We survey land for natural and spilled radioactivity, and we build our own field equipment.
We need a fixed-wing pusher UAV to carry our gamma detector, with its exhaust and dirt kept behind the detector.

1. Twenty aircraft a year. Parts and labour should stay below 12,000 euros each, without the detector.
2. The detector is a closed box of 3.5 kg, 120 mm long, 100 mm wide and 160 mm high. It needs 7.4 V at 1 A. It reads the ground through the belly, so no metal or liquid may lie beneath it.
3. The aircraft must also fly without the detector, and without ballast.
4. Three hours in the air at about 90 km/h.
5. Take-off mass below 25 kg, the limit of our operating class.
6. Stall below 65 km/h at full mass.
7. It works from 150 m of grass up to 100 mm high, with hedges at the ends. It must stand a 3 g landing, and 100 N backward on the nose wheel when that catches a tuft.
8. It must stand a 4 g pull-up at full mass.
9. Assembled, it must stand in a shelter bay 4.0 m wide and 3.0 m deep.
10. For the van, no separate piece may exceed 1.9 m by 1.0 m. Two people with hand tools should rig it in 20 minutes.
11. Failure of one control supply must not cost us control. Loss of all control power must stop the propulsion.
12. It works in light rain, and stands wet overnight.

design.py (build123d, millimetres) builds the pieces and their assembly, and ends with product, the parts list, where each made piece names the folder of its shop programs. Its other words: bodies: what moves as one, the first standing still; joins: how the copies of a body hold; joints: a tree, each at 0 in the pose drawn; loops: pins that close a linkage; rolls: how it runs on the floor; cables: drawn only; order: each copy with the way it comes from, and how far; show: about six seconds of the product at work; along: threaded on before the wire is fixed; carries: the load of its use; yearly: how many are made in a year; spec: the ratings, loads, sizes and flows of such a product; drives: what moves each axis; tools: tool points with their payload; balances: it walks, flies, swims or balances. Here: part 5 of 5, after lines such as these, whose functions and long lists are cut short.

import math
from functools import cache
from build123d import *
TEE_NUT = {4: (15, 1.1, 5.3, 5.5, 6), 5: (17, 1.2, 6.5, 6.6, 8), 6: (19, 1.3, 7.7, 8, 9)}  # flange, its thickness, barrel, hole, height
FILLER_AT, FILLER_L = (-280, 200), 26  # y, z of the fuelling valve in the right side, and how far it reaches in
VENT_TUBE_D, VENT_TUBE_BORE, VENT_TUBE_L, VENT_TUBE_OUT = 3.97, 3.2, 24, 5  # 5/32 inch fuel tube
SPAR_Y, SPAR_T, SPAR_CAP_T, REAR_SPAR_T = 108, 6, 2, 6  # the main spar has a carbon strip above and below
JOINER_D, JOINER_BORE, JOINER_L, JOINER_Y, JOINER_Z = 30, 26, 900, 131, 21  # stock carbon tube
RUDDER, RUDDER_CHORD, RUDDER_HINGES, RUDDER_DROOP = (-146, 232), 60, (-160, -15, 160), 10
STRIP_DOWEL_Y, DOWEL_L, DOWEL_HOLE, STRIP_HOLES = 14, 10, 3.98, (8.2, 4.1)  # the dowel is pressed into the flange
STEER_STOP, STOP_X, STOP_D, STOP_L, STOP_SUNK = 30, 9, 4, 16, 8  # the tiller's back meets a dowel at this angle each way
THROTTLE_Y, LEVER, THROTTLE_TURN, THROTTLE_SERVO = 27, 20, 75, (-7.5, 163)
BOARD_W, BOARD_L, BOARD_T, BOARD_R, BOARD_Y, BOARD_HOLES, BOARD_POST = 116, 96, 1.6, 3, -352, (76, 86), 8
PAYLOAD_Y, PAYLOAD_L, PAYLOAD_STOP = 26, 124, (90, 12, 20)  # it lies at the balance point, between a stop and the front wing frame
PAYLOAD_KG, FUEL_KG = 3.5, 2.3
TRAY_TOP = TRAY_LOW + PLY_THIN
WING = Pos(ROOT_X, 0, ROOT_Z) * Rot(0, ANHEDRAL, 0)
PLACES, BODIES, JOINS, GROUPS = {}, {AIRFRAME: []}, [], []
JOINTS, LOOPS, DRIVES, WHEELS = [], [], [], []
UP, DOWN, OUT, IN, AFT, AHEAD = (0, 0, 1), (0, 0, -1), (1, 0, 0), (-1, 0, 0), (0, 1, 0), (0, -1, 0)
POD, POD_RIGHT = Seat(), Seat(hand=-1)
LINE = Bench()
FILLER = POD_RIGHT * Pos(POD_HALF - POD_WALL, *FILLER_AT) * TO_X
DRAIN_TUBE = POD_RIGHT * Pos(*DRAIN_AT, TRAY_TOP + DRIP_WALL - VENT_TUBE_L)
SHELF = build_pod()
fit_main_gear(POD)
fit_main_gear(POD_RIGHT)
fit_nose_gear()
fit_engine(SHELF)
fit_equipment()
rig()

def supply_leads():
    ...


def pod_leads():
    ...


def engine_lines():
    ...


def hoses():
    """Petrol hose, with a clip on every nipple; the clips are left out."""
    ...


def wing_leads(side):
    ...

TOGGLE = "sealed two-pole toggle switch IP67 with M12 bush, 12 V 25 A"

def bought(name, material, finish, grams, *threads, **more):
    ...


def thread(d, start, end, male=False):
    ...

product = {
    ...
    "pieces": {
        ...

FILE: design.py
        "Switch": bought(TOGGLE, "brass", "nickel plated", 30, thread(12, (0, 0, 0.5), (0, 0, 12), True)),
        "Switch nut": bought("panel nut M12 x 1", "brass", "nickel plated", 1.2, thread(12, (0, 0, 0), (0, 0, 2))),
        "Board standoff": bought("brass pillar M3 x 8, tapped through", "brass", "brass", 1.41, thread(3, (0, 0, 0), (0, 0, BOARD_POST))),
        **{piece: {"bought": piece.replace("Screw", "ISO4762")} for piece in PLACES if piece.startswith("Screw")},
        **{piece: {"bought": piece.replace("Button screw", "ISO7380"), "finish": "zinc steel"} for piece in PLACES if piece.startswith("Button screw")},
        **{piece: {"bought": piece.replace("Lock nut", "ISO10511")} for piece in PLACES if piece.startswith("Lock nut")},
        **{piece: {"bought": piece.replace("Washer", "ISO7089")} for piece in PLACES if piece.startswith("Washer")},
        **{f"Tee nut M{d}": bought(f"tee nut M{d} x {high}, steel", "zinc steel", "zinc steel", d - 2, thread(d, (0, 0, thick), (0, 0, thick - high))) for d, (_, thick, _, _, high) in TEE_NUT.items()},
        "Tapping screw": {"bought": "TAPPING 2.9x9.5"},
        "Dowel": {"bought": f"ISO2338 4x{DOWEL_L}"},
        "Stop dowel": {"bought": f"ISO2338 {STOP_D}x{STOP_L}"},
        "Jam nut M3": {"bought": "ISO4035 M3"},
    },
    "bodies": BODIES,
    # Every screw, stud and pillar in tapped metal or a tee nut goes in with medium thread-locker, unless a lock nut holds it
    "joins": JOINS,
    "joints": JOINTS,
    "loops": LOOPS,
    # A servo's drive is listed at the surface that it moves, with the linkage's ratio at mid travel
    "drives": DRIVES,
    "rolls": {"along": list(AHEAD), "wheels": WHEELS},
    "balances": True,
    "carries": [{"on": ["Rear tray-1"], "newtons": round(9.81 * (PAYLOAD_KG + FUEL_KG))}],
    "tools": [{"on": "Rear tray-1", "at": POD.at(0, PAYLOAD_Y, TRAY_TOP), "payload_kg": PAYLOAD_KG}],
    # Servo rail, 7.4 V, 4 A in flight and 20 A with all eight servos stalled: packs A and B, each through a pole of the main switch, a 25 A fuse and an ideal diode.
    #   Flap, aileron and ruddervator servos and the tip light: wing socket, harness, root connector, one lead each, the tail's through the boom connector,
    #   and a coupling in each servo bay. Steering and throttle servos: a socket and a lead each. The payload has a socket with a 3 A fuse.
    #   Landing lamp, 0.7 A, and tip lights, 0.3 A: a fuse each, and the board's light switch.
    # Logic rail, 5 V, 1.5 A: two 2 A regulators on the board, one fed by each pack behind its fuse, each with an ideal diode at its output, to the autopilot, which feeds satellite receiver, airspeed sensor, modem and control receiver.
    #   The autopilot's eight servo pulses, its light and run signals and the voltage of each of the three packs pass through the same lead.
    # Ignition rail, 7.4 V, 1 A, 5 hours: its own pack, 3 A fuse, ignition switch, optical cut-off, ignition unit, two spark leads and the Hall sensor's lead.
    #   The ignition switch stops the engine, and so does the cut-off when the run signal or the main switch goes off. There are no brakes or fans.
    # Each lead is drawn as one cable with all its cores; the packs' minus cores pass by the switches unbroken
    "cables": supply_leads() + pod_leads() + wing_leads(POD) + wing_leads(POD_RIGHT) + engine_lines() + hoses(),
    "order": GROUPS + LINE.steps,
    "show": [
        {"move": {"left aileron": 20, "right aileron": -15, "left ruddervator": 40, "right ruddervator": -15, "steering": 25}, "seconds": 0.8},
        {"move": {"left aileron": -15, "right aileron": 20, "left ruddervator": -15, "right ruddervator": 40, "steering": -25}, "seconds": 1},
        {"move": {"left aileron": 0, "right aileron": 0, "left ruddervator": RUDDER_DROOP, "right ruddervator": RUDDER_DROOP, "steering": 0, "left flap": -35, "right flap": -35, "propeller": 360}, "seconds": 1},
        {"light": True, "seconds": 0.3},
        {"move": {"throttle": THROTTLE_TURN, "left flap": -15, "right flap": -15, "propeller": 1440}, "seconds": 1, "steady": True},
        {"move": {"roll": 1500, "propeller": 5400, "left ruddervator": 25, "right ruddervator": 25}, "seconds": 2.5, "steady": True},
    ],
    "spec": {
        "grams": 15200,
        "volts": 7.4,
        "flows": [  # fuelling by a hand pump, and the drip tray's drain
            {"of": "petrol", "bar": 0.3, "in": FILLER.at(0, 0, 4), "out": FILLER.at(0, 0, 2 - FILLER_L), "bore": 2},
            {"of": "petrol", "bar": 0, "in": DRAIN_TUBE.at(0, 0, VENT_TUBE_L - 2), "out": DRAIN_TUBE.at(0, 0, 2), "bore": 3},
        ],
        "loads": [  # a landing at 3 g, a tuft against the nose wheel, a wing at 4 g, and a tail panel at full throw
            {"on": "Main tyre-1", "newtons": 340, "way": list(UP)},
            {"on": "Nose tyre-1", "newtons": 100, "way": list(AFT)},
            {"on": "Main spar-1", "newtons": 360, "way": list(UP), "at": (POD * WING).at(660, SPAR_Y, JOINER_Z)},
            {"on": "Tail spar-1", "newtons": 40, "way": list(DOWN)},
        ],
    },
}
